# AC servo motor with holding brake and encoder, 2 kW

**Who needs it**
- Machine builders fit it to the feed axes of CNC machines, on a ballscrew or a belt. Vertical axes must stay put when power fails.
- We sell about 2,000 a year. Factory cost should stay below €600.

**Performance**
- 2 kW at 2,000 rpm (9.5 N m), with 68 N m for about a second, from a 200 V three-phase amplifier
- 1,000 N across the tip of the shaft, for 20,000 running hours
- Brake: holds 29 N m without current and releases on 24 V DC, drawing at most 1.5 A. The braked shaft may rock by half a degree at most.
- Encoder: 5,000 pulses a turn, an index, and commutation signals, on a 5 V supply

**Fits the customer's machine**
- Flange 176 mm square, with four M12 cap screws and 24 mm washers on a 200 mm circle, tightened from behind
- Pilot 114.3 mm (0/-0.025), 3 mm high
- Plain shaft 35 mm (+0.010/0), ending 79 mm from the flange face
- Existing cables: MS3102A receptacles 24-10P for power, 10SL-4P for the brake and 22-14P for the encoder, all facing one side

**Size and mass**
- At most 410 mm behind the flange face
- At most 150 mm from the shaft's axis to the end of any receptacle
- At most 32 kg, so that two people can lift it in

**Surroundings and service**
- 0 to 40 °C, any mounting position
- Coolant splash outside and oil at the shaft; IP65
- A failed encoder can be changed with the motor still bolted to the machine.

---

**Getting 68 N m inside a 176 mm square**

The flange fixes the cross-section. The M12 washers reach inward to 100 - 12 = 88 mm from the axis, and the screws need a clear path from behind. A round body of 175 mm would give that, but bolts holding the motor together would then cut into the magnetic yoke. I keep a square body and scoop out its corners. Its lobes carry four M8 tie bolts on a 182 mm circle, whose holes start 86.5 mm from the axis, while the slots end at 73.5.

A cast casing round the stator is the usual alternative. A 6 mm wall would shrink the stack by some 7 %, so it would have to be longer for the same torque, and the casing is one more casting to pay for. I leave it out: the laminations are the outside wall, between a front bracket and a rear housing. Their edges then need a film of resin against coolant.

I choose six poles and eighteen slots. At 2,000 rpm that is only 100 Hz, so 0.5 mm sheet will do. With 78 turns a phase and an estimated 2.1 mWb a pole, torque is 3/√2 × 78 × 0.0021 × 3 = 1.04 N m per ampere. The rated 9.5 N m takes about 9 A, and 68 N m at least 65 A, as the teeth begin to saturate. The voltage at full speed is √3 × 4.44 × 100 × 78 × 0.0021 = 126 V, which leaves the amplifier room below 200 V.

The magnets are samarium-cobalt arcs, 4.5 mm thick. Ferrite is cheaper but gives about 0.4 of the flux; the 70 mm stack would grow to 175 and the motor to some 470 mm, past the limit of 410. Two rows of magnets, offset by 10 degrees, cancel the 20-degree cogging of eighteen slots, so the stack can stay straight. Glass tape bands them, and the running gap is 0.75 mm.

To keep that gap even, I weld the stack to eight bars on a mandrel in its bore, then face and bore both end plates on the same mandrel. With the play of the spigots, the rotor should lie within 0.07 mm of the middle.

**A belt pulling on the shaft's tip**

The bearings stand 150.5 mm apart, and the tip is 104.5 mm ahead of the front one. The 1,000 N becomes 1,000 × 255 / 150.5 = 1,694 N in front and 694 N behind. A 6008 (about 17.8 kN) would last some 10,000 hours, which is too short. A 6208 would reach about 50,000, but belts get overtightened, and twice the pull cuts life to an eighth. I take a sealed 6308 (about 41 kN): (41/1.694)³ million turns is about 118,000 hours. The rear 6206 floats against a wave washer, so the shaft can grow as it warms.

The front bearing locates the shaft. A circlip in the housing would leave groove play that knocks at each reversal, so a screwed retainer nips the outer ring instead. On the shaft, the weakest section is the 37.5 mm circlip groove: 93 N m gives 18 MPa nominal. With the peak torque it is 21. Even four times that, for the groove's sharp corners, is 85 MPa, against some 200 that C45 stands in alternating bending. The seat for the customer's coupling and the seal's track are to be ground, and the track hardened; the hardening isn't in the model yet.

The tie bolts carry the motor's reaction by friction: 68 N m at 91 mm is 750 N, which needs 5 kN of clamping at a friction of 0.15. One tightened M8 gives some 15 kN.

**Holding a vertical axis without current**

The brake sits behind the rear bearing, away from the machine's oil. Six springs of 180 N press an armature against a lined disc. Torque is 2 faces × 0.35 × 1,080 N × 48.8 mm = 37 N m. Four springs would hold only 25.

The coil has 780 turns and takes 1.25 A. I estimate that 450 ampere-turns lift the armature over its 0.3 mm gap. The coil gives 620 when hot and at 21.6 V. At a worn gap of 0.4 mm it needs 570, so the gap matters. Three posts set it, made in graded lengths and picked to suit each armature and disc, which saves shims.

Rocking comes from the hub's teeth (0.1 mm at a radius of 24) and the armature on its posts (0.14 at 62): 0.24 + 0.13 = 0.37 degrees.

**Reading 5,000 lines behind a warm motor**

At a radius of 21 mm, 5,000 lines lie 26 µm apart, and the glass disc must run 0.1 mm from its mask. Mounting the disc straight on the motor shaft would save length. But it sits about 300 mm behind the locating bearing, and a shaft 30 K warmer than the body grows 304 × 11.5e-6 × 30 = 0.10 mm, which is the whole gap. So the encoder gets its own spindle and two small bearings, driven through a bellows coupling. The 410 mm limit leaves room for this.

It also comes off as a unit. Four M5 screws and one coupling screw, reached through a plugged 14 mm hole, release it with the motor in place. Slots in its foot turn it 5 degrees each way to line up the commutation signals.

**Making 2,000 a year**

The bracket, rear housing, brake cover, encoder foot and encoder cap are gravity die cast in A356, with draft on their inner walls, then turned and drilled. Milled from solid, the bracket would start as a 5.2 kg block for a part of about 2 kg. In cast iron the three large castings would add about 8 kg and break the mass limit.

Laminations are stamped. Shaft, rotor core and brake body are turned steel; armature and brake plate are cut and ground flat. The coil's cup and the encoder's lamp hood are moulded. Bearings, seals, coupling, optics and receptacles are bought.

**Wires, assembly and service**

The winding's leads run half a turn round the housing wall, which gives about 40 mm of slack for soldering. An 18 mm connector box holds the receptacle's 15 mm of rear shell and solder cups outside the wall. Spring pins carry the earth from housing to stack to bracket.

The rotor is pressed through the front bearing, the stator lowered over it, and the housing bolted on. The brake, already tested on the bench, goes on as a unit, its screws passing through notches in its plates; then come hub and cover. The brake's plug is pushed in through the encoder's seat, before the encoder closes it. Two slots let levers draw the cover off its O-ring.

**Check against the brief**

- Torque, speed and voltage: met by calculation at the rated 9.5 N m, with 126 V of the 200. Heating in 40 °C air, the peak of 68 N m and the magnets under it are to be tested.
- Shaft load and life: met, about 118,000 hours in front and 185,000 behind, against 20,000. At twice the pull the front falls to about 15,000, so the 1,000 N must be stated plainly to customers. The grease's life is to be tested.
- Holding torque: met, 37 N m at a friction of 0.35; 29 N m still holds at 0.28.
- Brake supply: met on current, 1.25 A of the 1.5 allowed, and 1.36 at 0 °C. Release is to be tested: the estimated margin at a worn gap is only 9 %, so the gap must also be checked in service. If the armature sticks, 160 N springs would still hold 33 N m.
- Rocking: not shown. 0.37 degrees leaves 0.13 of the half degree, which 0.03 mm of play at the hub's key would use up; the key's fit must be set before release. The disc needs its play to slide freely.
- Encoder signals: designed in for 5 V at 0.25 A, up to 167 kHz; to be tested. Its coupling takes 0.25 mm of offset, and I estimate up to 0.23 from the spigots, so that margin is thin; the spigots need closer fits, or the coupling more offset.
- Flange, pilot, shaft and receptacles: met: 176 mm, holes on 200; 114.3 (0/-0.025) by 3; 35 (+0.010/0), ending at 79; all three types, facing one side.
- Length: met, 366 of 410 mm to the last screw head. Sideways: met, 136 of 150 mm.
- Mass: met on estimate, about 27 of 32 kg.
- IP65: to be tested. The joints have O-rings, gaskets or sealant, the access hole a rubber plug and the shaft a lip seal.
- Mounting position: met for the rotor, which the front bearing holds both ways. With the shaft upright the released brake disc rests on one face and rubs lightly; that wear is to be tested.
- Encoder change in place: met, though the shaft must be turned to bring the coupling screw to its hole, and the rotor locked with direct current to set the phase again, with the brake lifted and a vertical axis's weight taken off the shaft.
- Cost: not costed; quotes must be summed against the €600 before release. The missing casing, the castings and the graded posts serve it.

design.py (build123d, millimetres) builds the pieces and their assembly, and ends with product, the parts list, where each made piece names the folder of its shop programs. Its other words: bodies: what moves as one, the first standing still; joins: how the copies of a body hold; joints: a tree, each at 0 in the pose drawn; after: joints that move first; flexible: thin and springy; stops: copies that meet at the end of a range; springs: their two ends; cables: drawn only; order: each copy with the way it comes from, and how far; show: about six seconds of the product at work; stands: false if it is held, hung or bolted down; mounted: what a wall, door or bench holds; part_of: the larger machine; yearly: how many are made in a year; spec: the ratings, loads, sizes and flows of such a product; drives: what moves each axis; tools: tool points with their payload; tolerances: datums, sizes and fits that matter, by piece. Part 1 of 3:

FILE: design.py
"""AC servo motor, 176 frame: 2 kW at 2000 rpm, with holding brake and optical encoder.

The motor's own frame: Z runs along the shaft from the flange face to the rear, X points to the receptacles, -Y to the nameplate.
Turned sections are lists of corners (diameter, z) or (diameter, z, chamfer).
"""
import math
from functools import cache

from build123d import *


# Mounting face: 176 servo flange, pilot 114.3 h7, four M12 on a 200 circle, shaft 35 x 79
FLANGE, FLANGE_T, FLANGE_CORNER_D = 176, 17, 230
CORNER_STOCK = 1.5  # the corners are turned with the pilot, and are the grip for boring the bearing's seat
MOUNT_PCD, MOUNT_D, MOUNT_SPOT_D, MOUNT_SPOT_DEPTH = 200, 13.5, 25, 1  # the spot faces take washers ISO 7089 M12
PILOT_D, PILOT_H = 114.29, 3
SHAFT_D = 35
SHAFT_OUT, SHAFT_END_L = 79, 75

# Lengths of the parts of the body, and where each begins
BRACKET_L, END_PLATE_T, HOUSING_L, COVER_L, SEAT_H, FOOT_L, RING_T, CAP_L = 56, 3, 63, 65, 3, 46, 4.5, 49.5
LAMINATION_T, LAMINATIONS = 0.5, 140  # stacked to height, not to count: a few sheets more or fewer take up strip tolerance and coat
CORE_L = LAMINATION_T * LAMINATIONS
CORE_Z = BRACKET_L + END_PLATE_T
CORE_END = CORE_Z + CORE_L
HOUSING_Z = CORE_END + END_PLATE_T
COVER_Z = HOUSING_Z + HOUSING_L
FOOT_Z = COVER_Z + COVER_L + SEAT_H
ENCODER_Z = FOOT_Z + FOOT_L
CAP_Z = ENCODER_Z + RING_T

# Section of the body: a square whose corners are scooped out for the mounting bolts; (across flats, scoop radius)
SCOOP_AT, EDGE_R, BLEND_R = 82, 5, 3
BRACKET_SECTION, STACK_SECTION, HOUSING_SECTION = (FLANGE, 28.5), (174.8, 28.5), (174.5, 29)
COVER_SECTION, COVER_END_SECTION = (168, 30.5), (159, 33)
DRAFT, CORE_DRAFT = 1, 2
SLIDE_FIT, LARGE_FIT, LEAD_IN = 0.04, 0.1, 0.5  # off a spigot's diameter, under and over 100; chamfer of bores and spigots

# Bolts and dowels
TIE_PCD, TIE_ANGLE, TIE_L, TIE_TAP_DEPTH = 182, 30, 160, 24
COVER_PCD, COVER_ANGLE, COVER_SCREW_L, COVER_TAP_DEPTH = 178, 60, 25, 15
DOWEL_D, DOWEL_L, DOWEL_DEPTH, DOWEL_SLIP_D = 4, 10, 7.5, 4.1
STACK_DOWEL, COVER_DOWEL = (TIE_PCD / 2, 60), (84, 200)  # radius, angle
CLEAR = {3: 3.4, 4: 4.5, 5: 5.5, 6: 6.6, 8: 9}
PITCH = {3: 0.5, 4: 0.7, 5: 0.8, 6: 1, 8: 1.25}
CAP_HEAD = {3: (5.5, 2.5), 4: (7, 3), 5: (8.5, 4), 6: (10, 5), 8: (13, 6)}  # ISO 4762: head, key
PAN_HEAD = {3: (5.6, 2.4), 4: (8, 3.1)}  # ISO 7045: head, height

# Stator: 18 slots, 6 poles, double-layer lap winding
SLOTS, POLES, STATOR_BORE = 18, 6, 108
SLOT_W, SLOT_FROM, SLOT_TO, SLOT_R, SLOT_MOUTH = 11, 56, 73.5, 1.25, 2.5
LINER_T, LINER_CUFF, LINER_LIP_R, LINER_MOUTH, WEDGE_W, WEDGE_T = 0.25, 3.5, 0.5, 3, 9.5, 1
BAR_D, BAR_PITCH, BAR_GROOVE_W, BEAD_W, BEAD_L, SEALING_T = 4, 72, 4.2, 5, 10, 0.2
SPIGOT_D, SPIGOT_H, SPIGOT_LEAD_IN, ROOM_D = 166, 2.7, 0.3, 159
COIL_W, COIL_END_W, OVERHANG, KNUCKLE_H, END_FROM, END_TO = 10.4, 16, 27, 7, 60, 76
LACING_D, LACING_T, LACING_W, LACING_AT = 152.8, 0.5, 25, 3  # covers the coil ends toward the castings
LAYER_GAP, SEPARATOR_D, SEPARATOR_W, SEPARATOR_AT = 2.4, 134.4, 10, 10
SWITCH_SIZE, SWITCH_ANGLE, SWITCH_AT = (4, 7, 16), 140, 13

# Front bracket, seal and locating bearing
FRONT_WALL, FRONT_BOSS_D, FRONT_RIBS, FRONT_RIB_H, RIB_T, CAST_R = 9, 112, 8, 15, 5, 3
SEAL, SEAL_GRIP, SEAL_STOP_D, SEAL_STOP_T = (38, 58, 11), 0.2, 54, 2.5  # bore, outside, width
FRONT_BEARING, FRONT_BEARING_Z, FRONT_SHOULDER_D = (40, 90, 23), 14, 80  # 6308
RETAINER_Z = FRONT_BEARING_Z + FRONT_BEARING[2]
RETAINER_D, RETAINER_T, RETAINER_PCD, RETAINER_SCREW_L, RETAINER_TAP_DEPTH = 110, 5, 100, 16, 13
RETAINER_SPIGOT_H, RETAINER_NIP = 1.5, 0.2  # the spigot clamps the outer ring (23 +0/-0.12) before the plate meets the boss
FRONT_BOSS_Z = RETAINER_Z + RETAINER_SPIGOT_H - RETAINER_NIP
FRONT_CLIP, HUB_CLIP, SPINDLE_CLIP = (37.5, 1.75, 47), (23.9, 1.2, 30), (7.6, 0.8, 10.4)  # DIN 471: groove, thickness, outside
CLIP_PLAY = 0.1

# Rotor
CORE_D, CORE_BORE, CORE_STEP_D, END_RING_T, SHRINK = 96, 45, 60, 5, 0.07
END_RING_PCD, END_RING_SCREW_L, END_RING_TAP_DEPTH = 78, 12, 9
MAGNET_T, MAGNET_EDGE_T, MAGNET_ARC, MAGNET_SKEW, BAND_T = 4.5, 3.5, 50, 10, 0.75
MAGNET_L = 34.7  # +-0.1: two in line leave 0.4 to 0.8 between the end rings
COLLAR_D, REAR_COLLAR_D, NECK_D, HUB_BORE, TAIL_D, BEARING_FIT = 50, 37, 28, 25, 12, 0.015
TAIL_FLAT, SPINDLE_FLAT = 1, 0.5  # depth of the flats that clock the encoder to the keyway, and so to the magnets
ROTOR_Z = CORE_Z - END_RING_T

# Rear housing and floating bearing
REAR_WALL, REAR_BOSS_D, REAR_BOSS_H, REAR_RIBS, REAR_RIB_H = 10, 76, 19, 6, 12
REAR_BEARING, REAR_BEARING_Z, REAR_SHOULDER_D = (30, 62, 16), 168, 50  # 6206
WAVE_D, WAVE_BORE, WAVE_T, WAVE_GAP, WAVE_SQUEEZE, WAVES = 61, 54, 0.5, 2, 0.2, 4
CREEP_RING = (61.6, 1.5)  # O-ring in the seat, squeezed 13 %: keeps the floating ring from turning when the aluminium is warm
COVER_BORE, COVER_SPIGOT_H, COVER_RING = 154, 7, (150.8, 2)  # O-ring: groove diameter, cord
POWER_PAD_X, POWER_PAD_W, POWER_PAD_FROM, POWER_Z = 92.5, 54, 8, 173
POWER_WAY_D, BUSH_BORE, BUSH_L, BOX_RING_D, EARTH_AT, EARTH_WASHER_T = 26, 23, 15.5, 39.5, (52, 197), 0.5
FACE_CORD, FACE_GROOVE_W, FACE_GROOVE_DEPTH = 1.5, 2, 1.15  # O-rings between flat faces, squeezed 23 %
BOX_W, BOX_L, BOX_R, BOX_BORE = 44, 18, 3, 36
PLATE_W, PLATE_T, PLATE_R, PLATE_Z = 46, 0.5, 2, 162

# Brake: spring applied, released at 24 V
BRAKE_D, BRAKE_BORE, BRAKE_L, BRAKE_PCD, BRAKE_GAP = 138, 44, 28, 124, 0.3
BRAKE_BODY_D, BRAKE_SPIGOT_H = 140, 8
GROOVE_FROM, GROOVE_TO, GROOVE_DEPTH, POTTING_T, POTTING_SINK = 72, 110, 21, 2, 0.5
CUP_WALL, CUP_PLAY, CUP_NOTCH = 1.2, 0.1, (4, 8.5)  # the coil's insulating cup
CUP_GATE_ROOM = 0.7  # between the cup's rim and the groove's outer wall, for a gate vestige of up to 0.5
THIN_DRAFT, MOULD_R = 0.6, 0.4  # of the two mouldings
LEAD_SLOT_W, LEAD_SLOT_DEPTH, LEAD_HOLE_D, SLEEVE = 6, 12, 8, (4, 5, 25)  # the way of the coil's leads
SPRING_ANGLE, LEAD_ANGLE, BRAKE_MOUNT_ANGLE, POST_ANGLE = 15, 30, 45, 105
SPRINGS, SPRING_D, SPRING_WIRE, SPRING_COILS, SPRING_FREE, POCKET_D, POCKET_DEPTH = 6, 10, 1.9, 7, 26.5, 10.5, 21  # 6 x 180 N
BRAKE_SINK, BRAKE_SCREW_L, POST_TAP_DEPTH, MOUNT_NOTCH_W = (11, 7), 30, 12, 11.5
ARMATURE_T, FIXED_PLATE_T, PLATE_BORE, POST_D, POST_SINK, POST_GUIDE_D = 7.5, 5.5, 54, 10, 2, 10.1
DISC_D, DISC_T, LINING_T, LINING_BORE = 110, 3, 2, 84
HUB_Z, HUB_L, HUB_TEETH_L, HUB_NECK_D, HUB_MODULE, HUB_TEETH, HUB_BACKLASH = 214, 26, 15, 40, 2, 24, 0.1  # with the posts' play the braked shaft rocks 0.37 degrees
COIL_SOCKET, COIL_SOCKET_X, COIL_LUG_AT, COIL_LUG_T = (7, 6, 12), 32, 7, 1.5
KEY_W, KEY_H, KEY_L, KEY_DEPTH, HUB_KEYWAY = 8, 7, 22, 4, 3.3  # DIN 6885 A
ARMATURE_Z = COVER_Z + BRAKE_L + BRAKE_GAP
DISC_Z = ARMATURE_Z + ARMATURE_T + LINING_T
FIXED_PLATE_Z = DISC_Z + DISC_T + LINING_T
POST_L = FIXED_PLATE_Z - COVER_Z - BRAKE_L + POST_SINK  # graded in steps of 0.05, and picked to suit armature and lined disc
BRAKE_BACK_Z = FIXED_PLATE_Z + FIXED_PLATE_T
SPRING_L = POCKET_DEPTH + BRAKE_GAP

# Brake cover
COVER_WALL, COVER_ROOM_D, COVER_CORE_DRAFT, COVER_BORE_L, COVER_EDGE_R = 6, 152, 2.5, 8, 1.5
FLUTE_FROM, FLUTE_SIDE, FLUTE_FLOOR, FLUTE_R, NOTCH_H, NOTCH_FLOOR = 12, 36, 70.5, 7, 9, 70
BRAKE_PAD_X, BRAKE_PAD_W, BRAKE_SOCKET_Z, BRAKE_WAY_D = 84.5, 30, 247, 16.5
FOOT_BOSS_D, FOOT_BOSS_H, FOOT_TAP_DEPTH = 14, 8, 11.5
PRY_W, PRY_H, PRY_FLOOR, PRY_AT = 12, 3, 79, 25  # two slots for levers, which draw the cover off its O-ring

# Encoder housing
FOOT_FLANGE_D, FOOT_FLANGE_T, FOOT_PCD, FOOT_SCREW_L = 108, 6, 96, 16
FOOT_SLOT_W, FOOT_TRIM, FOOT_WASHER = 6, 5, (5.3, 10, 1)  # the encoder turns 5 degrees each way, 15 electrical, to phase it
FOOT_SPIGOT_D, FOOT_SPIGOT_H, FOOT_RING, FOOT_ROOM_D, FOOT_WALL = 76, 6, (73.6, 1.5), 68, 9
FOOT_D, RING_D, PLUG_Z, PLUG_D, PLUG_H, PLUG_SEAT_DEPTH = 78, 81, 282, 20, 5, 1.5
PLUG_HOLE_D, PLUG_GRIP, BODY_RING_D = 14, 0.6, 68.5
BODY_SPIGOT_D, BODY_SPIGOT_H, BODY_PCD, BODY_SCREW_ANGLE, BODY_SINK, BODY_SCREW_L = 50, 3, 58, 30, (6, 5), 12
CAP_BORE, DECK_H, CAP_RING, BODY_BOSS_D, BODY_BOSS_H, BODY_LIP_D, BODY_LIP_T = 70, 10.5, (67.6, 1.5), 25, 18, 16.5, 1
CAP_D, CAP_RIM_H, CAP_EDGE_R, CAP_BOX_X, CAP_BOX_W, CAP_BOX_R = 77.5, 4.5, 2, 49.5, 42, 2
CAP_ROOM_D, CAP_WALL, CAP_BORE_L, CAP_WAY_D, CAP_WASHER = 68, 3.4, 7.5, 33, (3.6, 7.5, 1)
ENCODER_SOCKET_Z = CAP_Z + CAP_L - CAP_BOX_W / 2
LABEL_T, FOOT_LABEL, FOOT_LABEL_Z, CAP_LABEL, CAP_LABEL_Z = 0.1, (30, 11), 301, (48, 22), 346

# Encoder works
SPINDLE_BEARING, SPINDLE_FROM, SPINDLE_SHOULDER_D, SPINDLE_SHOULDER_L = (8, 19, 6), 296, 11, 1  # 698, clearance C3
PRELOAD_D, PRELOAD_WIRE, PRELOAD_COILS, PRELOAD_FREE = 18.6, 1.4, 2, 13.5  # 20 N between the outer rings
DISC_HUB_D, DISC_HUB_L, DISC_FLANGE_D, DISC_FLANGE_T, DISC_HUB_SETTING, SET_SCREW_AT, SET_SCREW_L = 14, 9, 20, 2, 1, 2.8, 3
COUPLING_D, COUPLING_L, COUPLING_HUB_L, COUPLING_SCREW_AT, COUPLING_SEAT, COUPLING_TURN = 26, 29, 8, 9.3, 3, -15
BELLOWS_D, BELLOWS_ROOT_D, BELLOWS_FOLDS = 24, 16, 6
BOARD_D, BOARD_BORE, BOARD_T, BOARD_SPACER_H, STANDOFF_ANGLE, STANDOFF_STUD = 66, 27, 1.6, 3, 60, 10
BOARD_STANDOFF_L, STANDOFF_L = 15, 18  # under and over the lamp yoke
HEADER_X, HEADER_SIZE, HEADER_PITCH, SOCKET_FLOOR, PLUG_GRIP_H = 28, (5, 16, 6.5), 2, 1.5, 2.5  # JST PHD
LAMP_SOCKET, LAMP_SOCKET_AT = (4.5, 6, 6), (28.5, 79)  # JST PH; radius, angle

# Encoder optics. The lamp's 0.35 chip lies in the focus of a 12 mm asphere, which gives a beam 9 across and parallel within 0.85 degrees.
# Over the 0.1 gap that blurs the 26 um lines by 3 um, and diffraction at 850 nm takes 7 %: the counting windows keep 90 % of their swing.
CODE_D, CODE_T, MASK_SIZE, MASK_GAP, HEAD_R, HEAD_ANGLE, BEAM_D = 46, 1.5, (10, 12, 1), 0.1, 18.5, 120, 9
# The disc's rings, by radius: 5000 lines (2 wide); a coded index, three commutation tracks of 3 cycles and a clear ring for the lamp's monitor (0.8 wide each)
TRACKS = {"lines": 21, "index": 18.6, "U": 17.8, "V": 17, "W": 16.2, "clear": 15.4}
# The mask's windows, 0: (ring, across the head). The four gratings lie a quarter pitch apart in phase,
# and both pairs have one middle, so that a shift of the mask leaves the quadrature as it is.
WINDOWS = {"A": ("lines", 2.4), "B": ("lines", 0.8), "NOT_B": ("lines", -0.8), "NOT_A": ("lines", -2.4),
           "Z": ("index", -1.6), "U": ("U", 1.6), "V": ("V", -1.6), "W": ("W", 1.6), "MONITOR": ("clear", -1.6)}
LENS_D, LENS_T, LENS_EDGE_T, LENS_BACK_FOCUS = 10, 3.8, 1.5, 9.5
LAMP_D, LAMP_H, LAMP_FLANGE, LAMP_CHIP_AT, LAMP_PIN_L = 4.7, 2.7, (5.4, 0.3), 1, 3  # TO-46; the chip lies 1 beyond the flange
HOLDER_W, HOLDER_TIP, HOLDER_POST, HOLDER_JAW_Z, HOLDER_LEDGE = 24, 13, (24.5, 30.5), 5.9, 0.5
HOLDER_SCREW_PITCH, HOLDER_SCREW_L, HOLDER_PIN_PITCH, HOLDER_PIN, HOLDER_PIN_SLIP_D = 7, 16, 18, (3, 12), 3.02
YOKE_D, YOKE_T, YOKE_WALL, SKIRT_BORE, SKIRT_H, YOKE_NOTCHES = 65, 2, 1.6, 47.4, 11.5, (22, 8)  # notches for the board's plug and the lamp's
COUPLING_Z = SPINDLE_FROM + COUPLING_HUB_L - COUPLING_L  # its front screw lies within the plugged hole of the foot
KEY_TURN = COUPLING_TURN + 180
DECK_Z = ENCODER_Z + DECK_H
BOARD_Z = DECK_Z + BOARD_SPACER_H
YOKE_Z = BOARD_Z + BOARD_T + BOARD_STANDOFF_L
SPINDLE_FRONT_Z = ENCODER_Z - BODY_SPIGOT_H + BODY_LIP_T
SPINDLE_REAR_Z = ENCODER_Z + BODY_BOSS_H - SPINDLE_BEARING[2]
CODE_Z = ENCODER_Z + BODY_BOSS_H + SPINDLE_SHOULDER_L + DISC_HUB_SETTING
MASK_Z = CODE_Z - MASK_GAP - MASK_SIZE[2]

# Receptacles to MIL-DTL-5015 (MS3102A): flange, hole pitch, flange thickness, thread, thread length, rear shell, its length, holes
SHELL_24 = (44.5, 34.9, 3.6, 38.1, 20.6, 34.9, 9, 3.7)
SHELL_22 = (41.3, 31.8, 3.2, 34.9, 19.1, 31.8, 9, 3.1)
SHELL_10 = (25.4, 18.3, 2.8, 15.9, 14.3, 15.9, 7.5, 3.1)
CUP_L, GASKET_T, GASKET_GAP, SOCKET_TAP_DEPTH = 6, 1.5, 1.25, 7.5
POWER_X, BRAKE_SOCKET_X, ENCODER_SOCKET_X = POWER_PAD_X + BOX_L + GASKET_GAP, BRAKE_PAD_X + GASKET_GAP, CAP_BOX_X + GASKET_GAP

ON_BASE = (Align.CENTER, Align.CENTER, Align.MIN)


def tan(degrees):
    return math.tan(math.radians(degrees))


def polar(radius, degrees):
    return radius * math.cos(math.radians(degrees)), radius * math.sin(math.radians(degrees))


def circle_of(diameter, count, first):
    """The centres of a bolt circle."""
    return [polar(diameter / 2, first + 360 * k / count) for k in range(count)]


def square_of(pitch):
    return [(u * pitch / 2, v * pitch / 2) for u, v in ((1, 1), (-1, 1), (-1, -1), (1, -1))]


def chamfered(corners):
    """The points (diameter, z) of a turned section, with its chamfers worked out."""
    points = []
    for k, (d, z, *cut) in enumerate(corners):
        for other in (corners[k - 1], corners[(k + 1) % len(corners)]) if cut else ():
            part = cut[0] / math.hypot((other[0] - d) / 2, other[1] - z)
            points.append((d + (other[0] - d) * part, z + (other[1] - z) * part))
        points += [] if cut else [(d, z)]
    return points


def half_section(corners):
    with BuildSketch(Plane.XZ) as section:
        with BuildLine():
            Polyline(*[(d / 2, z) for d, z in chamfered(corners)], close=True)
        make_face()
    return section.sketch


def ring_corners(bore, outside, length, cut=0):
    return [(d, z, cut) if cut else (d, z) for d, z in ((bore, 0), (outside, 0), (outside, length), (bore, length))]


def o_ring_groove(seat_d, ring, middle, in_bore=False):
    """Corners of a radial groove 1.4 cords wide, with z rising."""
    floor, half = ring[0] + 2 * ring[1] * in_bore, 0.7 * ring[1]
    return [(seat_d, middle - half), (floor, middle - half), (floor, middle + half), (seat_d, middle + half)]


def clip_groove(shaft_d, clip, start):
    return [(shaft_d, start), (clip[0], start), (clip[0], start + clip[1] + CLIP_PLAY), (shaft_d, start + clip[1] + CLIP_PLAY)]


def drill_depth(size, tap_depth):
    return tap_depth + 3 * PITCH[size]


def tapped_hole(size, tap_depth):
    """A blind tapped hole, from z = 0 downward."""
    core, depth = size - PITCH[size], drill_depth(size, tap_depth)
    with BuildPart() as hole:
        revolve(half_section([(0, 0), (size, 0), (size, -tap_depth), (core, -tap_depth), (core, -depth), (0, -depth - core / 2 * tan(20))]), Axis.Z)
    return hole.part


def dowel_hole(diameter=DOWEL_D):
    with BuildPart() as hole:
        revolve(half_section([(0, 0), (diameter, 0), (diameter, -DOWEL_DEPTH - 1), (0, -DOWEL_DEPTH - 1 - diameter / 2 * tan(20))]), Axis.Z)
    return hole.part


def face_groove(mean_d):
    """The groove of an O-ring in a flat face, from z = 0 downward."""
    with BuildPart() as groove:
        with BuildSketch():
            Circle((mean_d + FACE_GROOVE_W) / 2)
            Circle((mean_d - FACE_GROOVE_W) / 2, mode=Mode.SUBTRACT)
        extrude(amount=-FACE_GROOVE_DEPTH)
    return groove.part


def body_outline(across, scoop_r, z=0, edge_r=EDGE_R):
    with BuildSketch(Plane.XY.offset(z)) as outline:
        Rectangle(across, across)
        with GridLocations(2 * SCOOP_AT, 2 * SCOOP_AT, 2, 2):
            Circle(scoop_r, mode=Mode.SUBTRACT)
        with Locations(*square_of(2 * SCOOP_AT + 2 * scoop_r)):
            Rectangle(2 * scoop_r, 2 * scoop_r, mode=Mode.SUBTRACT)
        fillet(outline.vertices(), edge_r)
    return outline.sketch


def drafted_outline(section, z, blend=0):
    """The outline of a casting at z from its parting face."""
    return body_outline(section[0] - 2 * z * tan(DRAFT), section[1] + z * tan(DRAFT) - blend, z)


def side_plane(x, z):
    """The seat of a receptacle."""
    return Plane((x, 0, z), x_dir=(0, 1, 0), z_dir=(1, 0, 0))


def ribbed_room(depth, boss_d, boss_h, ribs, first_rib, rib_h):
    """The cored room of an end casting, from its mouth at z = 0 down to the floor: a bearing boss in the middle, and ribs to the wall."""
    lean = tan(CORE_DRAFT)
    with BuildPart() as room:
        revolve(half_section([(0, SPIGOT_H + 3), (ROOM_D + 6 * lean, SPIGOT_H + 3), (ROOM_D - 2 * (depth + SPIGOT_H) * lean, -depth),
                              (boss_d + 2 * boss_h * lean, -depth), (boss_d, boss_h - depth), (0, boss_h - depth)]), Axis.Z)
        fillet(room.edges().group_by(Axis.Z)[0], CAST_R)
        with BuildSketch(Plane.XY.offset(rib_h - depth)):
            with PolarLocations((ROOM_D + boss_d) / 4, ribs, first_rib):
                Rectangle((ROOM_D - boss_d) / 2 + 4, RIB_T)
        extrude(amount=-rib_h - 1, taper=-CORE_DRAFT, mode=Mode.SUBTRACT)
    return room.part


# ---------------------------------------------------------------- front bracket

BRACKET_SPIGOT = [(0, BRACKET_L), (SPIGOT_D - LARGE_FIT, BRACKET_L), (SPIGOT_D - LARGE_FIT, BRACKET_L + SPIGOT_H, SPIGOT_LEAD_IN), (0, BRACKET_L + SPIGOT_H)]
BRACKET_PILOT = [(0, -PILOT_H), (PILOT_D, -PILOT_H, LEAD_IN), (PILOT_D, 0), (0, 0)]
SEAL_STOP_Z = SEAL[2] - PILOT_H
BRACKET_SEAL_BORE = [(0, -PILOT_H), (SEAL[1] + 2, -PILOT_H), (SEAL[1], 1 - PILOT_H), (SEAL[1], SEAL_STOP_Z), (SEAL_STOP_D, SEAL_STOP_Z),
                     (SEAL_STOP_D, SEAL_STOP_Z + SEAL_STOP_T), (0, SEAL_STOP_Z + SEAL_STOP_T)]
BRACKET_BEARING_BORE = [(0, FRONT_BOSS_Z), (FRONT_BEARING[1] + 1, FRONT_BOSS_Z), (FRONT_BEARING[1], FRONT_BOSS_Z - 0.5), (FRONT_BEARING[1], FRONT_BEARING_Z), (FRONT_SHOULDER_D, FRONT_BEARING_Z),
                        (FRONT_SHOULDER_D, SEAL_STOP_Z + SEAL_STOP_T), (0, SEAL_STOP_Z + SEAL_STOP_T)]


@cache
def bracket_skin(stock=0):
    """Flange and drafted body, blended into each other."""
    with BuildPart() as skin:
        with BuildSketch():
            Rectangle(FLANGE, FLANGE)
            Circle(FLANGE_CORNER_D / 2 + CORNER_STOCK, mode=Mode.INTERSECT)
        extrude(amount=FLANGE_T, taper=DRAFT)
        blend = [drafted_outline(BRACKET_SECTION, FLANGE_T + BLEND_R * (1 - math.cos(a)), BLEND_R * (1 - math.sin(a))) for a in map(math.radians, (0, 35, 62, 90))]
        loft([*blend, drafted_outline(BRACKET_SECTION, BRACKET_L + stock)], ruled=True)
    return skin.part


@cache
def bracket_room(stock=0):
    return Pos(Z=BRACKET_L) * ribbed_room(BRACKET_L - FRONT_WALL, FRONT_BOSS_D, FRONT_BOSS_Z - FRONT_WALL + stock, FRONT_RIBS, 180 / FRONT_RIBS, FRONT_RIB_H)


def make_front_bracket():
    skin, room, tie_hole, pin_hole = bracket_skin(), bracket_room(), tapped_hole(8, TIE_TAP_DEPTH), dowel_hole()
    retainer_hole = tapped_hole(5, RETAINER_TAP_DEPTH)
    with BuildPart() as bracket:
        add(skin)
        Cylinder(FLANGE_CORNER_D / 2, BRACKET_L, align=ON_BASE, mode=Mode.INTERSECT)
        revolve(half_section(BRACKET_PILOT), Axis.Z)
        revolve(half_section(BRACKET_SPIGOT), Axis.Z)
        add(room, mode=Mode.SUBTRACT)
        revolve(half_section(BRACKET_SEAL_BORE), Axis.Z, mode=Mode.SUBTRACT)
        revolve(half_section(BRACKET_BEARING_BORE), Axis.Z, mode=Mode.SUBTRACT)
        with Locations((0, 0, FLANGE_T - MOUNT_SPOT_DEPTH)), PolarLocations(MOUNT_PCD / 2, 4, 45):
            Hole(MOUNT_D / 2)
            Cylinder(MOUNT_SPOT_D / 2, 2 * BLEND_R, align=ON_BASE, mode=Mode.SUBTRACT)
        with Locations((0, 0, FRONT_BOSS_Z)), PolarLocations(RETAINER_PCD / 2, 4, 0):
            add(retainer_hole, mode=Mode.SUBTRACT)
        with Locations((0, 0, BRACKET_L)):
            with PolarLocations(TIE_PCD / 2, 4, TIE_ANGLE):
                add(tie_hole, mode=Mode.SUBTRACT)
            with Locations(polar(*STACK_DOWEL)):
                add(pin_hole, mode=Mode.SUBTRACT)
    return bracket.part


RETAINER_L, RETAINER_SPIGOT_D = RETAINER_T + RETAINER_SPIGOT_H, FRONT_BEARING[1] - 0.2
RETAINER = [(FRONT_SHOULDER_D, 0, LEAD_IN), (RETAINER_D, 0, LEAD_IN), (RETAINER_D, RETAINER_T, LEAD_IN), (RETAINER_SPIGOT_D, RETAINER_T), (RETAINER_SPIGOT_D, RETAINER_L, 0.3), (FRONT_SHOULDER_D, RETAINER_L, LEAD_IN)]


def make_bearing_retainer():
    with BuildPart() as retainer:
        revolve(half_section(RETAINER), Axis.Z)
        with PolarLocations(RETAINER_PCD / 2, 4, 0):
            Hole(CLEAR[5] / 2)
    return retainer.part


# ---------------------------------------------------------------- stator

BAR_AT = FLANGE / 2 - BAR_D / 2 - SEALING_T
BAR_PLACES = [Rot(Z=turn) * Pos(BAR_AT, side * BAR_PITCH / 2) for turn in range(0, 360, 90) for side in (-1, 1)]
SLOT_PITCH = 360 / SLOTS


def stack_outline():
    """The outline that laminations and end plates share: grooves for the welded bars, holes for the tie bolts."""
    outline = body_outline(*STACK_SECTION)
    with BuildSketch() as plate:
        add(outline)
        with Locations(*BAR_PLACES), Locations((BAR_D, 0)):
            SlotOverall(3 * BAR_D, BAR_GROOVE_W, mode=Mode.SUBTRACT)
        with PolarLocations(TIE_PCD / 2, 4, TIE_ANGLE):
            Circle(CLEAR[8] / 2, mode=Mode.SUBTRACT)
    return plate.sketch


def slot_outline(inset=0, start=SLOT_FROM):
    with BuildSketch() as slot:
        with Locations(((start + SLOT_TO - inset) / 2, 0)):
            Rectangle(SLOT_TO - inset - start, SLOT_W - 2 * inset)
        fillet(slot.vertices().group_by(Axis.X)[-1], SLOT_R - inset)
    return slot.sketch


def make_stator_lamination():
    outline, slot = stack_outline(), slot_outline()
    with BuildPart() as lamination:
        with BuildSketch():
            add(outline)
            Circle(STATOR_BORE / 2, mode=Mode.SUBTRACT)
            with PolarLocations(0, SLOTS, SLOT_PITCH / 2):
                add(slot, mode=Mode.SUBTRACT)
            with PolarLocations(STATOR_BORE / 2, SLOTS, SLOT_PITCH / 2):
                Rectangle(2 * SLOT_MOUTH, SLOT_MOUTH, mode=Mode.SUBTRACT)
        extrude(amount=LAMINATION_T)
    return lamination.part


def end_plate(outer_z):
    """Its outer face, register and pin hole are cut after welding, from the stator's bore: the stack is then 76 +-0.05 long, and both registers run true within 0.02; with the spigots' play the rotor lies within 0.07 of the middle of its 0.75 gap."""
    outline, inner_z = stack_outline(), END_PLATE_T - outer_z
    with BuildPart() as plate:
        extrude(outline, END_PLATE_T)
        revolve(half_section([(SPIGOT_D, outer_z, SPIGOT_LEAD_IN), (FLANGE_CORNER_D, outer_z), (FLANGE_CORNER_D, inner_z), (SPIGOT_D, inner_z)]), Axis.Z, mode=Mode.INTERSECT)
        with Locations(polar(*STACK_DOWEL)):
            Hole(DOWEL_D / 2)
    return plate.part


def make_end_plate():
    return end_plate(0)


def make_rear_end_plate():
    return end_plate(END_PLATE_T)


def make_stack_bar():
    with BuildPart() as bar:
        Cylinder(BAR_D / 2, CORE_L + 2 * END_PLATE_T - 1, align=ON_BASE)
    return bar.part


def make_stack_sealing():
    """The film of resin that closes the edges of the laminations against oil and coolant. The bars show through it as seams, with a bead at each end."""
    outer, inner = body_outline(STACK_SECTION[0] + 2 * SEALING_T, STACK_SECTION[1] - SEALING_T, 0, EDGE_R + SEALING_T), body_outline(*STACK_SECTION)
    with BuildPart() as film:
        extrude(outer, CORE_L)
        with BuildSketch(Plane.XY, Plane.XY.offset(CORE_L - BEAD_L)):
            with Locations(*BAR_PLACES):
                RectangleRounded(BAR_D + 2 * SEALING_T, BEAD_W, 1.5 * SEALING_T)
        extrude(amount=BEAD_L)
        extrude(inner, CORE_L, mode=Mode.SUBTRACT)
        with Locations(*BAR_PLACES):
            Cylinder(BAR_D / 2, CORE_L, align=ON_BASE, mode=Mode.SUBTRACT)
    return film.part


def liner_outline(inset):
    slot = slot_outline(inset, SLOT_FROM + inset)
    with BuildSketch() as outline:
        add(slot)
        fillet(outline.vertices().group_by(Axis.X)[0], LINER_LIP_R + LINER_T - inset)
    return outline.sketch


def make_slot_liner():
    """Its lips lie on the tooth tips, and the wedge on them: from wire to iron it is 4.5 round the wedge, and 3.5 over the cuffs."""
    outer, inner = liner_outline(0), liner_outline(LINER_T)
    with BuildPart() as liner:
        with BuildSketch():
            add(outer)
            add(inner, mode=Mode.SUBTRACT)
            with Locations((SLOT_FROM, 0)):
                Rectangle(4 * LINER_T, LINER_MOUTH, mode=Mode.SUBTRACT)
        extrude(amount=CORE_L + 2 * LINER_CUFF)
    return liner.part


def make_slot_wedge():
    with BuildPart() as wedge:
        Box(WEDGE_W, CORE_L + 2 * LINER_CUFF, WEDGE_T, align=ON_BASE)
    return wedge.part


def coil_section(angle, z, start, end, width):
    with BuildSketch(Plane.XY.offset(z)) as section:
        with PolarLocations((start + end) / 2, 1, angle):
            RectangleRounded(end - start, width, 1.5)
    return section.sketch


def make_stator_coil():
    """A diamond coil of 13 turns over one pole pitch: one side lies under the wedge, the other on a slot's floor."""
    # the turns are drawn as one bundle
    half_span, floor, top = 180 / POLES, SLOT_TO - LINER_T, SLOT_FROM + LINER_T + WEDGE_T
    in_slot, in_end, rise = (floor + top) / 2, (END_FROM + END_TO) / 2, OVERHANG - KNUCKLE_H
    with BuildPart() as coil:
        for side, slot_layer, end_layer in ((1, (top, in_slot), (END_FROM, in_end - LAYER_GAP / 2)), (-1, (in_slot, floor), (in_end + LAYER_GAP / 2, END_TO))):
            # share of the span, height over the core, layer, width
            run = [(1, 0.2 * rise, slot_layer, COIL_W), (0.85, 0.45 * rise, end_layer, COIL_END_W), (0.5, 0.72 * rise, end_layer, COIL_END_W),
                   (0.15, rise, end_layer, COIL_END_W), (0, rise + KNUCKLE_H / 2, end_layer, COIL_W - 1)]
            loft([coil_section(side * share * half_span, CORE_L / 2 + end * (CORE_L / 2 + height), *layer, width)
                  for end, rows in ((-1, run[::-1]), (1, run)) for share, height, layer, width in rows], ruled=True)
        with BuildSketch(Plane.XZ):
            with Locations((in_end, CORE_L / 2)), GridLocations(0, CORE_L + 2 * OVERHANG - KNUCKLE_H, 1, 2):
                RectangleRounded(END_TO - END_FROM + 0.4, KNUCKLE_H, 2.5)
        extrude(amount=COIL_W / 2, both=True)
    return coil.part


def make_ring(bore, outside, length, cut=0):
    with BuildPart() as ring:
        revolve(half_section(ring_corners(bore, outside, length, cut)), Axis.Z)
    return ring.part


def make_thermal_switch():
    with BuildPart() as switch:
        with BuildSketch():
            RectangleRounded(*SWITCH_SIZE[:2], 1)
        extrude(amount=SWITCH_SIZE[2])
    return switch.part


# ---------------------------------------------------------------- rotor

FRONT_SEAT_D, REAR_SEAT_D, CORE_SEAT_D = FRONT_BEARING[0] + BEARING_FIT, REAR_BEARING[0] + BEARING_FIT, CORE_BORE + SHRINK
ROTOR_L = CORE_L + 2 * END_RING_T
TAIL_Z, SHAFT_REAR = HUB_Z + HUB_L + 4, COUPLING_Z + COUPLING_HUB_L
KEY_Z = HUB_Z + HUB_L / 2
HUB_SEAT_D, CENTRE_HOLES, FLAT_L = HUB_BORE - 0.03, (6, 3), COUPLING_HUB_L + 1
SHAFT_FRONT = [(0, -SHAFT_OUT), (SHAFT_D, -SHAFT_OUT, 1), (SHAFT_D, SHAFT_END_L - SHAFT_OUT), (SEAL[0], SHAFT_END_L - SHAFT_OUT, 1), (SEAL[0], SEAL_STOP_Z + 1), (FRONT_SEAT_D, SEAL_STOP_Z + 1, LEAD_IN),
               *clip_groove(FRONT_SEAT_D, FRONT_CLIP, FRONT_BEARING_Z - FRONT_CLIP[1] - CLIP_PLAY), (FRONT_SEAT_D, RETAINER_Z), (COLLAR_D, RETAINER_Z, LEAD_IN)]
SHAFT_BACK = [(COLLAR_D, ROTOR_Z, LEAD_IN), (CORE_SEAT_D, ROTOR_Z), (CORE_SEAT_D, ROTOR_Z + ROTOR_L, 1), (REAR_COLLAR_D, ROTOR_Z + ROTOR_L), (REAR_COLLAR_D, REAR_BEARING_Z, LEAD_IN),
              (REAR_SEAT_D, REAR_BEARING_Z), (REAR_SEAT_D, REAR_BEARING_Z + REAR_BEARING[2] + 1, LEAD_IN), (NECK_D, REAR_BEARING_Z + REAR_BEARING[2] + 1), (NECK_D, HUB_Z, 0.3), (HUB_SEAT_D, HUB_Z),
              *clip_groove(HUB_SEAT_D, HUB_CLIP, HUB_Z + HUB_L), (HUB_SEAT_D, TAIL_Z, LEAD_IN), (TAIL_D - 0.01, TAIL_Z), (TAIL_D - 0.01, SHAFT_REAR, LEAD_IN), (0, SHAFT_REAR)]


def make_shaft():
    with BuildPart() as shaft:
        revolve(half_section(SHAFT_FRONT + SHAFT_BACK), Axis.Z)
        for end, centre_d in zip((Location((0, 0, -SHAFT_OUT)), Location((0, 0, SHAFT_REAR), (180, 0, 0))), CENTRE_HOLES):
            with Locations(end):
                Cone(centre_d / 2, 0, centre_d / 2 / tan(30), align=ON_BASE, mode=Mode.SUBTRACT)
        with BuildSketch(side_plane(HUB_BORE / 2 - KEY_DEPTH, KEY_Z)):
            SlotOverall(KEY_L, KEY_W, rotation=90)
        extrude(amount=KEY_H, mode=Mode.SUBTRACT)
        with Locations(side_plane(TAIL_D / 2 - TAIL_FLAT, SHAFT_REAR)):
            Box(TAIL_D, 2 * FLAT_L, 2 * TAIL_FLAT, align=ON_BASE, mode=Mode.SUBTRACT)
    return shaft.part


CORE_STEP_SEAT_D = CORE_STEP_D - 2 * SLIDE_FIT
ROTOR_CORE = [(CORE_BORE, 0, 1), (CORE_STEP_SEAT_D, 0, LEAD_IN), (CORE_STEP_SEAT_D, END_RING_T), (CORE_D, END_RING_T), (CORE_D, END_RING_T + CORE_L),
              (CORE_STEP_SEAT_D, END_RING_T + CORE_L), (CORE_STEP_SEAT_D, ROTOR_L, LEAD_IN), (CORE_BORE, ROTOR_L, 1)]
MAGNET_D = CORE_D + 2 * MAGNET_T
END_RING = ring_corners(CORE_STEP_D, MAGNET_D, END_RING_T, LEAD_IN)


def make_rotor_core():
    screw_hole = tapped_hole(4, END_RING_TAP_DEPTH)
    with BuildPart() as core:
        revolve(half_section(ROTOR_CORE), Axis.Z)
        with Locations(Location((0, 0, END_RING_T), (180, 0, 0)), (0, 0, END_RING_T + CORE_L)), PolarLocations(END_RING_PCD / 2, 3):
            add(screw_hole, mode=Mode.SUBTRACT)
    return core.part


def make_end_ring():
    with BuildPart() as ring:
        revolve(half_section(END_RING), Axis.Z)
        with PolarLocations(END_RING_PCD / 2, 3):
            Hole(CLEAR[4] / 2)
    return ring.part


def make_rotor_magnet():
    """An arc with thinned edges, against cogging."""
    inner, edge, half = CORE_D / 2, CORE_D / 2 + MAGNET_EDGE_T, MAGNET_ARC / 2
    with BuildPart() as magnet:
        with BuildSketch():
            with BuildLine():
                ThreePointArc(polar(inner, -half), (inner, 0), polar(inner, half))
                Line(polar(inner, half), polar(edge, half))
                ThreePointArc(polar(edge, half), (MAGNET_D / 2, 0), polar(edge, -half))
                Line(polar(edge, -half), polar(inner, -half))
            make_face()
        extrude(amount=MAGNET_L)
    return magnet.part


# ---------------------------------------------------------------- rear housing

REAR_FLOOR = HOUSING_L - REAR_WALL
REAR_BOSS_Z, REAR_STOP_Z = REAR_FLOOR - REAR_BOSS_H, REAR_BEARING_Z + REAR_BEARING[2] + WAVE_GAP - HOUSING_Z
HOUSING_SPIGOT = [(0, -SPIGOT_H), (SPIGOT_D - LARGE_FIT, -SPIGOT_H, SPIGOT_LEAD_IN), (SPIGOT_D - LARGE_FIT, 0), (0, 0)]
HOUSING_COLLAR = [(COVER_BORE - LARGE_FIT, HOUSING_L), *o_ring_groove(COVER_BORE - LARGE_FIT, COVER_RING, HOUSING_L + COVER_SPIGOT_H / 2),
                  (COVER_BORE - LARGE_FIT, HOUSING_L + COVER_SPIGOT_H, LEAD_IN), (BRAKE_D, HOUSING_L + COVER_SPIGOT_H, LEAD_IN), (BRAKE_D, HOUSING_L)]
HOUSING_BEARING_BORE = [(0, REAR_BOSS_Z), (REAR_BEARING[1] + 2, REAR_BOSS_Z), (REAR_BEARING[1] + 0.02, REAR_BOSS_Z + 1), (REAR_BEARING[1] + 0.02, REAR_STOP_Z), (REAR_SHOULDER_D, REAR_STOP_Z),
                        (REAR_SHOULDER_D, HOUSING_L), (0, HOUSING_L)]
CREEP_RING_Z = REAR_BEARING_Z + REAR_BEARING[2] / 2
CREEP_GROOVE = o_ring_groove(REAR_BEARING[1], CREEP_RING, CREEP_RING_Z - HOUSING_Z, in_bore=True)
POWER_WAY_TO = 73


@cache
def housing_skin(stock=0):
    """The drafted body, with the pad for the connector box."""
    with BuildPart() as skin:
        loft([drafted_outline(HOUSING_SECTION, -stock), drafted_outline(HOUSING_SECTION, HOUSING_L + stock)], ruled=True)
        with BuildSketch(side_plane(POWER_PAD_X + stock, POWER_PAD_FROM + HOUSING_L / 2)):
            RectangleRounded(POWER_PAD_W - 2 * stock * tan(3), HOUSING_L - 2 * stock * tan(3), CAST_R)
        extrude(amount=-10, taper=-3)
        split(bisect_by=Plane.XY.offset(HOUSING_L + stock), keep=Keep.BOTTOM)
    return skin.part


@cache
def housing_room(stock=0):
    return Rot(X=180) * ribbed_room(REAR_FLOOR, REAR_BOSS_D, REAR_BOSS_H + stock, REAR_RIBS, 180 / REAR_RIBS, REAR_RIB_H)


def make_rear_housing():
    skin, room, pin_hole = housing_skin(), housing_room(), dowel_hole()
    cover_hole, box_hole, groove = tapped_hole(6, COVER_TAP_DEPTH), tapped_hole(3, SOCKET_TAP_DEPTH + 1), face_groove(BOX_RING_D)
    with BuildPart() as housing:
        add(skin)
        revolve(half_section(HOUSING_SPIGOT), Axis.Z)
        revolve(half_section(HOUSING_COLLAR), Axis.Z)
        add(room, mode=Mode.SUBTRACT)
        revolve(half_section(HOUSING_BEARING_BORE), Axis.Z, mode=Mode.SUBTRACT)
        revolve(half_section(CREEP_GROOVE), Axis.Z, mode=Mode.SUBTRACT)
        with Locations((0, 0, HOUSING_L)):
            with PolarLocations(TIE_PCD / 2, 4, TIE_ANGLE):
                Hole(CLEAR[8] / 2)
            with PolarLocations(COVER_PCD / 2, 4, COVER_ANGLE):
                add(cover_hole, mode=Mode.SUBTRACT)
            with PolarLocations(BRAKE_PCD / 2, 3, BRAKE_MOUNT_ANGLE):
                Hole(6 / 2, REAR_WALL + 1)
            with Locations(polar(*EARTH_AT)):
                Hole(4 / 2, REAR_WALL + 1)
            with Locations(polar(*COVER_DOWEL)):
                add(pin_hole, mode=Mode.SUBTRACT)
        with Locations(Location(polar(*STACK_DOWEL), (180, 0, 0))):
            add(pin_hole, mode=Mode.SUBTRACT)
        with Locations(side_plane(POWER_PAD_X, POWER_Z - HOUSING_Z)):
            Hole(POWER_WAY_D / 2, POWER_PAD_X - POWER_WAY_TO)
            add(groove, mode=Mode.SUBTRACT)
            with Locations(*square_of(SHELL_24[1])):
                add(box_hole, mode=Mode.SUBTRACT)
    return housing.part


def make_connector_box():
    with BuildPart() as box:
        with BuildSketch():
            RectangleRounded(BOX_W, BOX_W, BOX_R)
            Circle(BOX_BORE / 2, mode=Mode.SUBTRACT)
        extrude(amount=BOX_L)
        with Locations(*square_of(SHELL_24[1])):
            Hole(CLEAR[3] / 2)
    return box.part


def make_nameplate():
    with BuildPart() as plate:
        with BuildSketch():
            RectangleRounded(PLATE_W, PLATE_W, PLATE_R)
        extrude(amount=PLATE_T)
    return plate.part


# ---------------------------------------------------------------- brake

BRAKE_BODY = [(BRAKE_BORE, 0, LEAD_IN), (BRAKE_D - LARGE_FIT, 0, LEAD_IN), (BRAKE_D - LARGE_FIT, BRAKE_SPIGOT_H), (BRAKE_BODY_D, BRAKE_SPIGOT_H), (BRAKE_BODY_D, BRAKE_L, LEAD_IN), (BRAKE_BORE, BRAKE_L, LEAD_IN)]
GROOVE_FLOOR = BRAKE_L - GROOVE_DEPTH
LEAD_AT = polar(BRAKE_PCD / 2, LEAD_ANGLE)
COIL_LUG = (COIL_SOCKET_X + COIL_LUG_AT, COIL_SOCKET[2] / 2)


def coil_groove():
    with BuildSketch() as groove:
        Circle(GROOVE_TO / 2)
        Circle(GROOVE_FROM / 2, mode=Mode.SUBTRACT)
    return groove.sketch


def lead_slot():
    with BuildSketch() as slot:
        with PolarLocations((BRAKE_PCD + GROOVE_TO) / 4 - 2, 1, LEAD_ANGLE):
            SlotCenterToCenter((BRAKE_PCD - GROOVE_TO) / 2 + 4, LEAD_SLOT_W)
    return slot.sketch


def make_brake_body():
    post_hole, groove, slot = tapped_hole(6, POST_TAP_DEPTH), coil_groove(), lead_slot()
    with BuildPart() as body:
        revolve(half_section(BRAKE_BODY), Axis.Z)
        for outline, depth in ((groove, GROOVE_DEPTH), (slot, LEAD_SLOT_DEPTH)):
            with BuildSketch(Plane.XY.offset(BRAKE_L)):
                add(outline)
            extrude(amount=-depth, mode=Mode.SUBTRACT)
        with Locations((0, 0, BRAKE_L)):
            with PolarLocations(BRAKE_PCD / 2, SPRINGS, SPRING_ANGLE):
                Hole(POCKET_D / 2, POCKET_DEPTH)
            with PolarLocations(BRAKE_PCD / 2, 3, BRAKE_MOUNT_ANGLE):
                CounterBoreHole(CLEAR[6] / 2, BRAKE_SINK[0] / 2, BRAKE_SINK[1])
            with PolarLocations(BRAKE_PCD / 2, 3, POST_ANGLE):
                add(post_hole, mode=Mode.SUBTRACT)
                Hole(POST_D / 2, POST_SINK)
    return body.part


CUP_H = GROOVE_DEPTH - POTTING_T - POTTING_SINK


def cup_section(inset, z):
    """The cup's outside, or with inset its channel, from the floor at z to the rim."""
    lean, bore, outside = 2 * (CUP_H - z) * tan(THIN_DRAFT), GROOVE_FROM + CUP_PLAY + 2 * inset, GROOVE_TO - 2 * CUP_GATE_ROOM - 2 * inset
    return [(bore + lean, z), (outside - lean, z), (outside, CUP_H), (bore, CUP_H)]


CUP_CHANNEL = cup_section(CUP_WALL, CUP_WALL)
BRAKE_COIL = (CUP_CHANNEL[0][0] + CUP_PLAY, CUP_CHANNEL[1][0] - CUP_PLAY, CUP_H - CUP_WALL)  # bore, outside, height


def cup_notch():
    with BuildPart() as notch:
        with BuildSketch(Plane.XY.offset(CUP_H - CUP_NOTCH[1])):
            with PolarLocations(GROOVE_TO / 2, 1, LEAD_ANGLE):
                Rectangle(6 * CUP_WALL, CUP_NOTCH[0])
        extrude(amount=CUP_NOTCH[1], taper=-3)
    return notch.part


def make_coil_cup():
    """Insulates the brake's coil from the floor and both walls of its groove. Its bore centres it on the inner pole; the leads leave by a notch."""
    notch = cup_notch()
    with BuildPart() as insulator:
        revolve(half_section(cup_section(0, 0)), Axis.Z)
        revolve(half_section(CUP_CHANNEL), Axis.Z, mode=Mode.SUBTRACT)
        fillet(insulator.edges().filter_by(GeomType.CIRCLE).group_by(Axis.Z)[1], MOULD_R)
        add(notch, mode=Mode.SUBTRACT)
    return insulator.part


def make_coil_potting():
    # the resin also fills the gaps round the coil and the slot of the leads
    groove, slot = coil_groove(), lead_slot()
    with BuildPart() as potting:
        with BuildSketch():
            add(groove)
            add(slot)
            with Locations(LEAD_AT):
                Circle(SLEEVE[1] / 2, mode=Mode.SUBTRACT)
        extrude(amount=POTTING_T)
    return potting.part


def brake_ring():
    """The outline of armature and plate. Its notches pass the three mounting screws, so that the brake goes on and off as a unit."""
    with BuildSketch() as ring:
        Circle(BRAKE_D / 2)
        Circle(PLATE_BORE / 2, mode=Mode.SUBTRACT)
        with PolarLocations(BRAKE_PCD / 2 + MOUNT_NOTCH_W / 2, 3, BRAKE_MOUNT_ANGLE):
            SlotCenterToCenter(MOUNT_NOTCH_W, MOUNT_NOTCH_W, mode=Mode.SUBTRACT)
    return ring.sketch


def make_brake_armature():
    outline = brake_ring()
    with BuildPart() as armature:
        extrude(outline, ARMATURE_T)
        with PolarLocations(BRAKE_PCD / 2, 3, POST_ANGLE):
            Hole(POST_GUIDE_D / 2)
        with Locations(LEAD_AT):
            Hole(LEAD_HOLE_D / 2)
    return armature.part


def make_brake_plate():
    outline = brake_ring()
    with BuildPart() as plate:
        extrude(outline, FIXED_PLATE_T)
        with PolarLocations(BRAKE_PCD / 2, 3, POST_ANGLE):
            Hole(CLEAR[6] / 2)
        with Locations(LEAD_AT):
            Hole(LEAD_HOLE_D / 2)
        with Locations(COIL_LUG):
            Hole(3 / 2)
    return plate.part


BRAKE_POST = [(CLEAR[6], 0), (POST_D - SLIDE_FIT, 0, 0.3), (POST_D - SLIDE_FIT, POST_L, 0.3), (CLEAR[6], POST_L)]

def make_brake_post():
    with BuildPart() as post:
        revolve(half_section(BRAKE_POST), Axis.Z)
    return post.part


def spline_outline(thicker, root_r, tip_r):
    """Involute teeth of 20 degrees, one of them on the X axis."""
    pitch_r = HUB_MODULE * HUB_TEETH / 2
    base_r = pitch_r * math.cos(math.radians(20))

    def flank(r, side, tooth):
        roll = math.acos(min(base_r / r, 1))
        half = (math.pi * HUB_MODULE / 2 + thicker) / 2 / pitch_r + tan(20) - math.radians(20) - math.tan(roll) + roll
        return polar(r, 360 * tooth / HUB_TEETH + side * math.degrees(half))

    with BuildSketch() as teeth:
        with BuildLine():
            for k in range(HUB_TEETH):
                ThreePointArc(flank(root_r, -1, k), flank(pitch_r, -1, k), flank(tip_r, -1, k))
                RadiusArc(flank(tip_r, -1, k), flank(tip_r, 1, k), -tip_r)
                ThreePointArc(flank(tip_r, 1, k), flank(pitch_r, 1, k), flank(root_r, 1, k))
                RadiusArc(flank(root_r, 1, k), flank(root_r, -1, k + 1), -root_r)
        make_face()
    return teeth.sketch


HUB_PITCH_R = HUB_MODULE * HUB_TEETH / 2
HUB_TIP_D = 2 * (HUB_PITCH_R + HUB_MODULE)
HUB_BLANK = [(HUB_BORE, 0, LEAD_IN), (HUB_NECK_D, 0, LEAD_IN), (HUB_NECK_D, HUB_L - HUB_TEETH_L), (HUB_TIP_D, HUB_L - HUB_TEETH_L, LEAD_IN), (HUB_TIP_D, HUB_L, 1), (HUB_BORE, HUB_L, 0.3)]


def make_brake_hub():
    teeth = spline_outline(-HUB_BACKLASH, HUB_PITCH_R - 1.25 * HUB_MODULE, HUB_TIP_D / 2 + 0.1)
    with BuildPart() as hub:
        revolve(half_section(HUB_BLANK), Axis.Z)
        extrude(teeth, HUB_L, dir=(0, 0, 1), mode=Mode.INTERSECT)
        with Locations((0, 0, HUB_L / 2)):
            Box(HUB_BORE / 2 + HUB_KEYWAY, KEY_W, HUB_L, align=(Align.MIN, Align.CENTER, Align.CENTER), mode=Mode.SUBTRACT)
    return hub.part


DISC_BORE = 2 * (HUB_PITCH_R - 0.7 * HUB_MODULE)


def make_brake_disc():
    teeth = spline_outline(0, DISC_BORE / 2, HUB_PITCH_R + 1.2 * HUB_MODULE)
    with BuildPart() as disc:
        with BuildSketch():
            Circle(DISC_D / 2)
            add(teeth, mode=Mode.SUBTRACT)
        extrude(amount=DISC_T)
    return disc.part


def make_brake_lining():
    with BuildPart() as lining:
        with BuildSketch():
            Circle(DISC_D / 2)
            Circle(LINING_BORE / 2, mode=Mode.SUBTRACT)
        extrude(amount=LINING_T)
    return lining.part


def make_brake_spring():
    """The room that the coiled spring takes, as fitted."""
    return make_ring(SPRING_D - 2 * SPRING_WIRE, SPRING_D, SPRING_L)


# ---------------------------------------------------------------- brake cover

COVER_FLOOR, COVER_TOP = COVER_L - COVER_WALL, COVER_L + SEAT_H
COVER_SEAT = [(0, COVER_L), (FOOT_FLANGE_D + 2 * SEAT_H, COVER_L), (FOOT_FLANGE_D, COVER_TOP), (0, COVER_TOP)]
COVER_REGISTER = [(0, 0), (COVER_BORE + 2, 0), (COVER_BORE, 1.5), (COVER_BORE, COVER_BORE_L), (COVER_BORE - 6, COVER_BORE_L + 3), (0, COVER_BORE_L + 3)]
COVER_FOOT_BORE = [(0, COVER_TOP), (FOOT_SPIGOT_D + 1.5, COVER_TOP), (FOOT_SPIGOT_D, COVER_TOP - 1), (FOOT_SPIGOT_D, COVER_FLOOR - 1), (0, COVER_FLOOR - 1)]
BRAKE_WAY_TO = 70


def corner_cuts(side, floor, z):
    """Four recesses in the lobes of the body, each in the same lobe of its flat: side 1 for the tie bolts, -1 for the cover's screws."""
    with BuildSketch(Plane.XY.offset(z)) as cuts:
        with PolarLocations(0, 4), Locations((floor + 15, side * (FLUTE_SIDE + 15))):
            RectangleRounded(30, 30, FLUTE_R)
    return cuts.sketch


@cache
def cover_skin(stock=0):
    """The tapering body, with the seat for the encoder, the pad for the receptacle and the flutes for its screws."""
    with BuildPart() as skin:
        loft([body_outline(*COVER_SECTION), body_outline(*COVER_END_SECTION, COVER_L)], ruled=True)
        fillet(skin.edges().group_by(Axis.Z)[-1], COVER_EDGE_R)
        revolve(half_section(COVER_SEAT), Axis.Z)
        with BuildSketch():
            with Locations((BRAKE_PAD_X - 4, 0)):
                Rectangle(12.6, BRAKE_PAD_W + 2 * COVER_L * tan(DRAFT))
        extrude(amount=COVER_L, taper=DRAFT)
        split(bisect_by=Plane.YZ.offset(BRAKE_PAD_X + 3 * stock), keep=Keep.BOTTOM)
        extrude(corner_cuts(-1, FLUTE_FLOOR, FLUTE_FROM), COVER_L, taper=-DRAFT, mode=Mode.SUBTRACT)
    return skin.part


@cache
def cover_room():
    """The cored room with the bosses for the encoder's screws, the notches over the tie bolts' heads and the slots for levers."""
    with BuildPart() as room:
        revolve(half_section([(0, -3), (COVER_ROOM_D + 6 * tan(COVER_CORE_DRAFT), -3), (COVER_ROOM_D - 2 * COVER_FLOOR * tan(COVER_CORE_DRAFT), COVER_FLOOR), (0, COVER_FLOOR)]), Axis.Z)
        fillet(room.edges().group_by(Axis.Z)[-1], CAST_R)
        with BuildSketch(Plane.XY.offset(COVER_FLOOR - FOOT_BOSS_H)):
            with PolarLocations(FOOT_PCD / 2, 4, 45):
                Circle(FOOT_BOSS_D / 2)
        extrude(amount=FOOT_BOSS_H + 1, taper=-5, mode=Mode.SUBTRACT)
        extrude(corner_cuts(1, NOTCH_FLOOR, NOTCH_H), -NOTCH_H - 3, taper=-CORE_DRAFT)
        with BuildSketch(Plane.XY.offset(PRY_H)):
            with PolarLocations(0, 2), Locations((PRY_FLOOR + PRY_W / 2, -PRY_AT)):
                RectangleRounded(PRY_W, PRY_W, 2)
        extrude(amount=-PRY_H - 3, taper=-CORE_DRAFT)
    return room.part


def make_brake_cover():
    skin, room, pin_hole = cover_skin(), cover_room(), dowel_hole(DOWEL_SLIP_D)
    foot_hole, socket_hole = tapped_hole(5, FOOT_TAP_DEPTH), tapped_hole(3, SOCKET_TAP_DEPTH)
    with BuildPart() as cover:
        add(skin)
        add(room, mode=Mode.SUBTRACT)
        revolve(half_section(COVER_REGISTER), Axis.Z, mode=Mode.SUBTRACT)
        revolve(half_section(COVER_FOOT_BORE), Axis.Z, mode=Mode.SUBTRACT)
        with PolarLocations(COVER_PCD / 2, 4, COVER_ANGLE):
            Hole(CLEAR[6] / 2, FLUTE_FROM + 1)
        with Locations((0, 0, COVER_TOP)), PolarLocations(FOOT_PCD / 2, 4, 45):
            add(foot_hole, mode=Mode.SUBTRACT)
        with Locations(Location(polar(*COVER_DOWEL), (180, 0, 0))):
            add(pin_hole, mode=Mode.SUBTRACT)
        with Locations(side_plane(BRAKE_PAD_X, BRAKE_SOCKET_Z - COVER_Z)):
            Hole(BRAKE_WAY_D / 2, BRAKE_PAD_X - BRAKE_WAY_TO)
            with Locations(*square_of(SHELL_10[1])):
                add(socket_hole, mode=Mode.SUBTRACT)
    return cover.part


# ---------------------------------------------------------------- encoder

FOOT_FLOOR = FOOT_L - FOOT_WALL
FOOT_OUTSIDE = [(FOOT_SPIGOT_D - SLIDE_FIT, -FOOT_SPIGOT_H, LEAD_IN), *o_ring_groove(FOOT_SPIGOT_D - SLIDE_FIT, FOOT_RING, -FOOT_SPIGOT_H / 2), (FOOT_SPIGOT_D - SLIDE_FIT, 0), (FOOT_FLANGE_D, 0, LEAD_IN),
                (FOOT_FLANGE_D, FOOT_FLANGE_T, LEAD_IN), (FOOT_D, FOOT_FLANGE_T, 1), (FOOT_D, FOOT_L, LEAD_IN)]
FOOT_INSIDE = [(BODY_SPIGOT_D, FOOT_L, LEAD_IN), (BODY_SPIGOT_D, FOOT_FLOOR), (FOOT_ROOM_D - 2 * (FOOT_FLOOR + FOOT_SPIGOT_H) * tan(CORE_DRAFT), FOOT_FLOOR, 1), (FOOT_ROOM_D, -FOOT_SPIGOT_H)]
PLUG_SEAT = Plane((0, PLUG_SEAT_DEPTH - FOOT_D / 2, PLUG_Z - FOOT_Z), z_dir=(0, -1, 0))
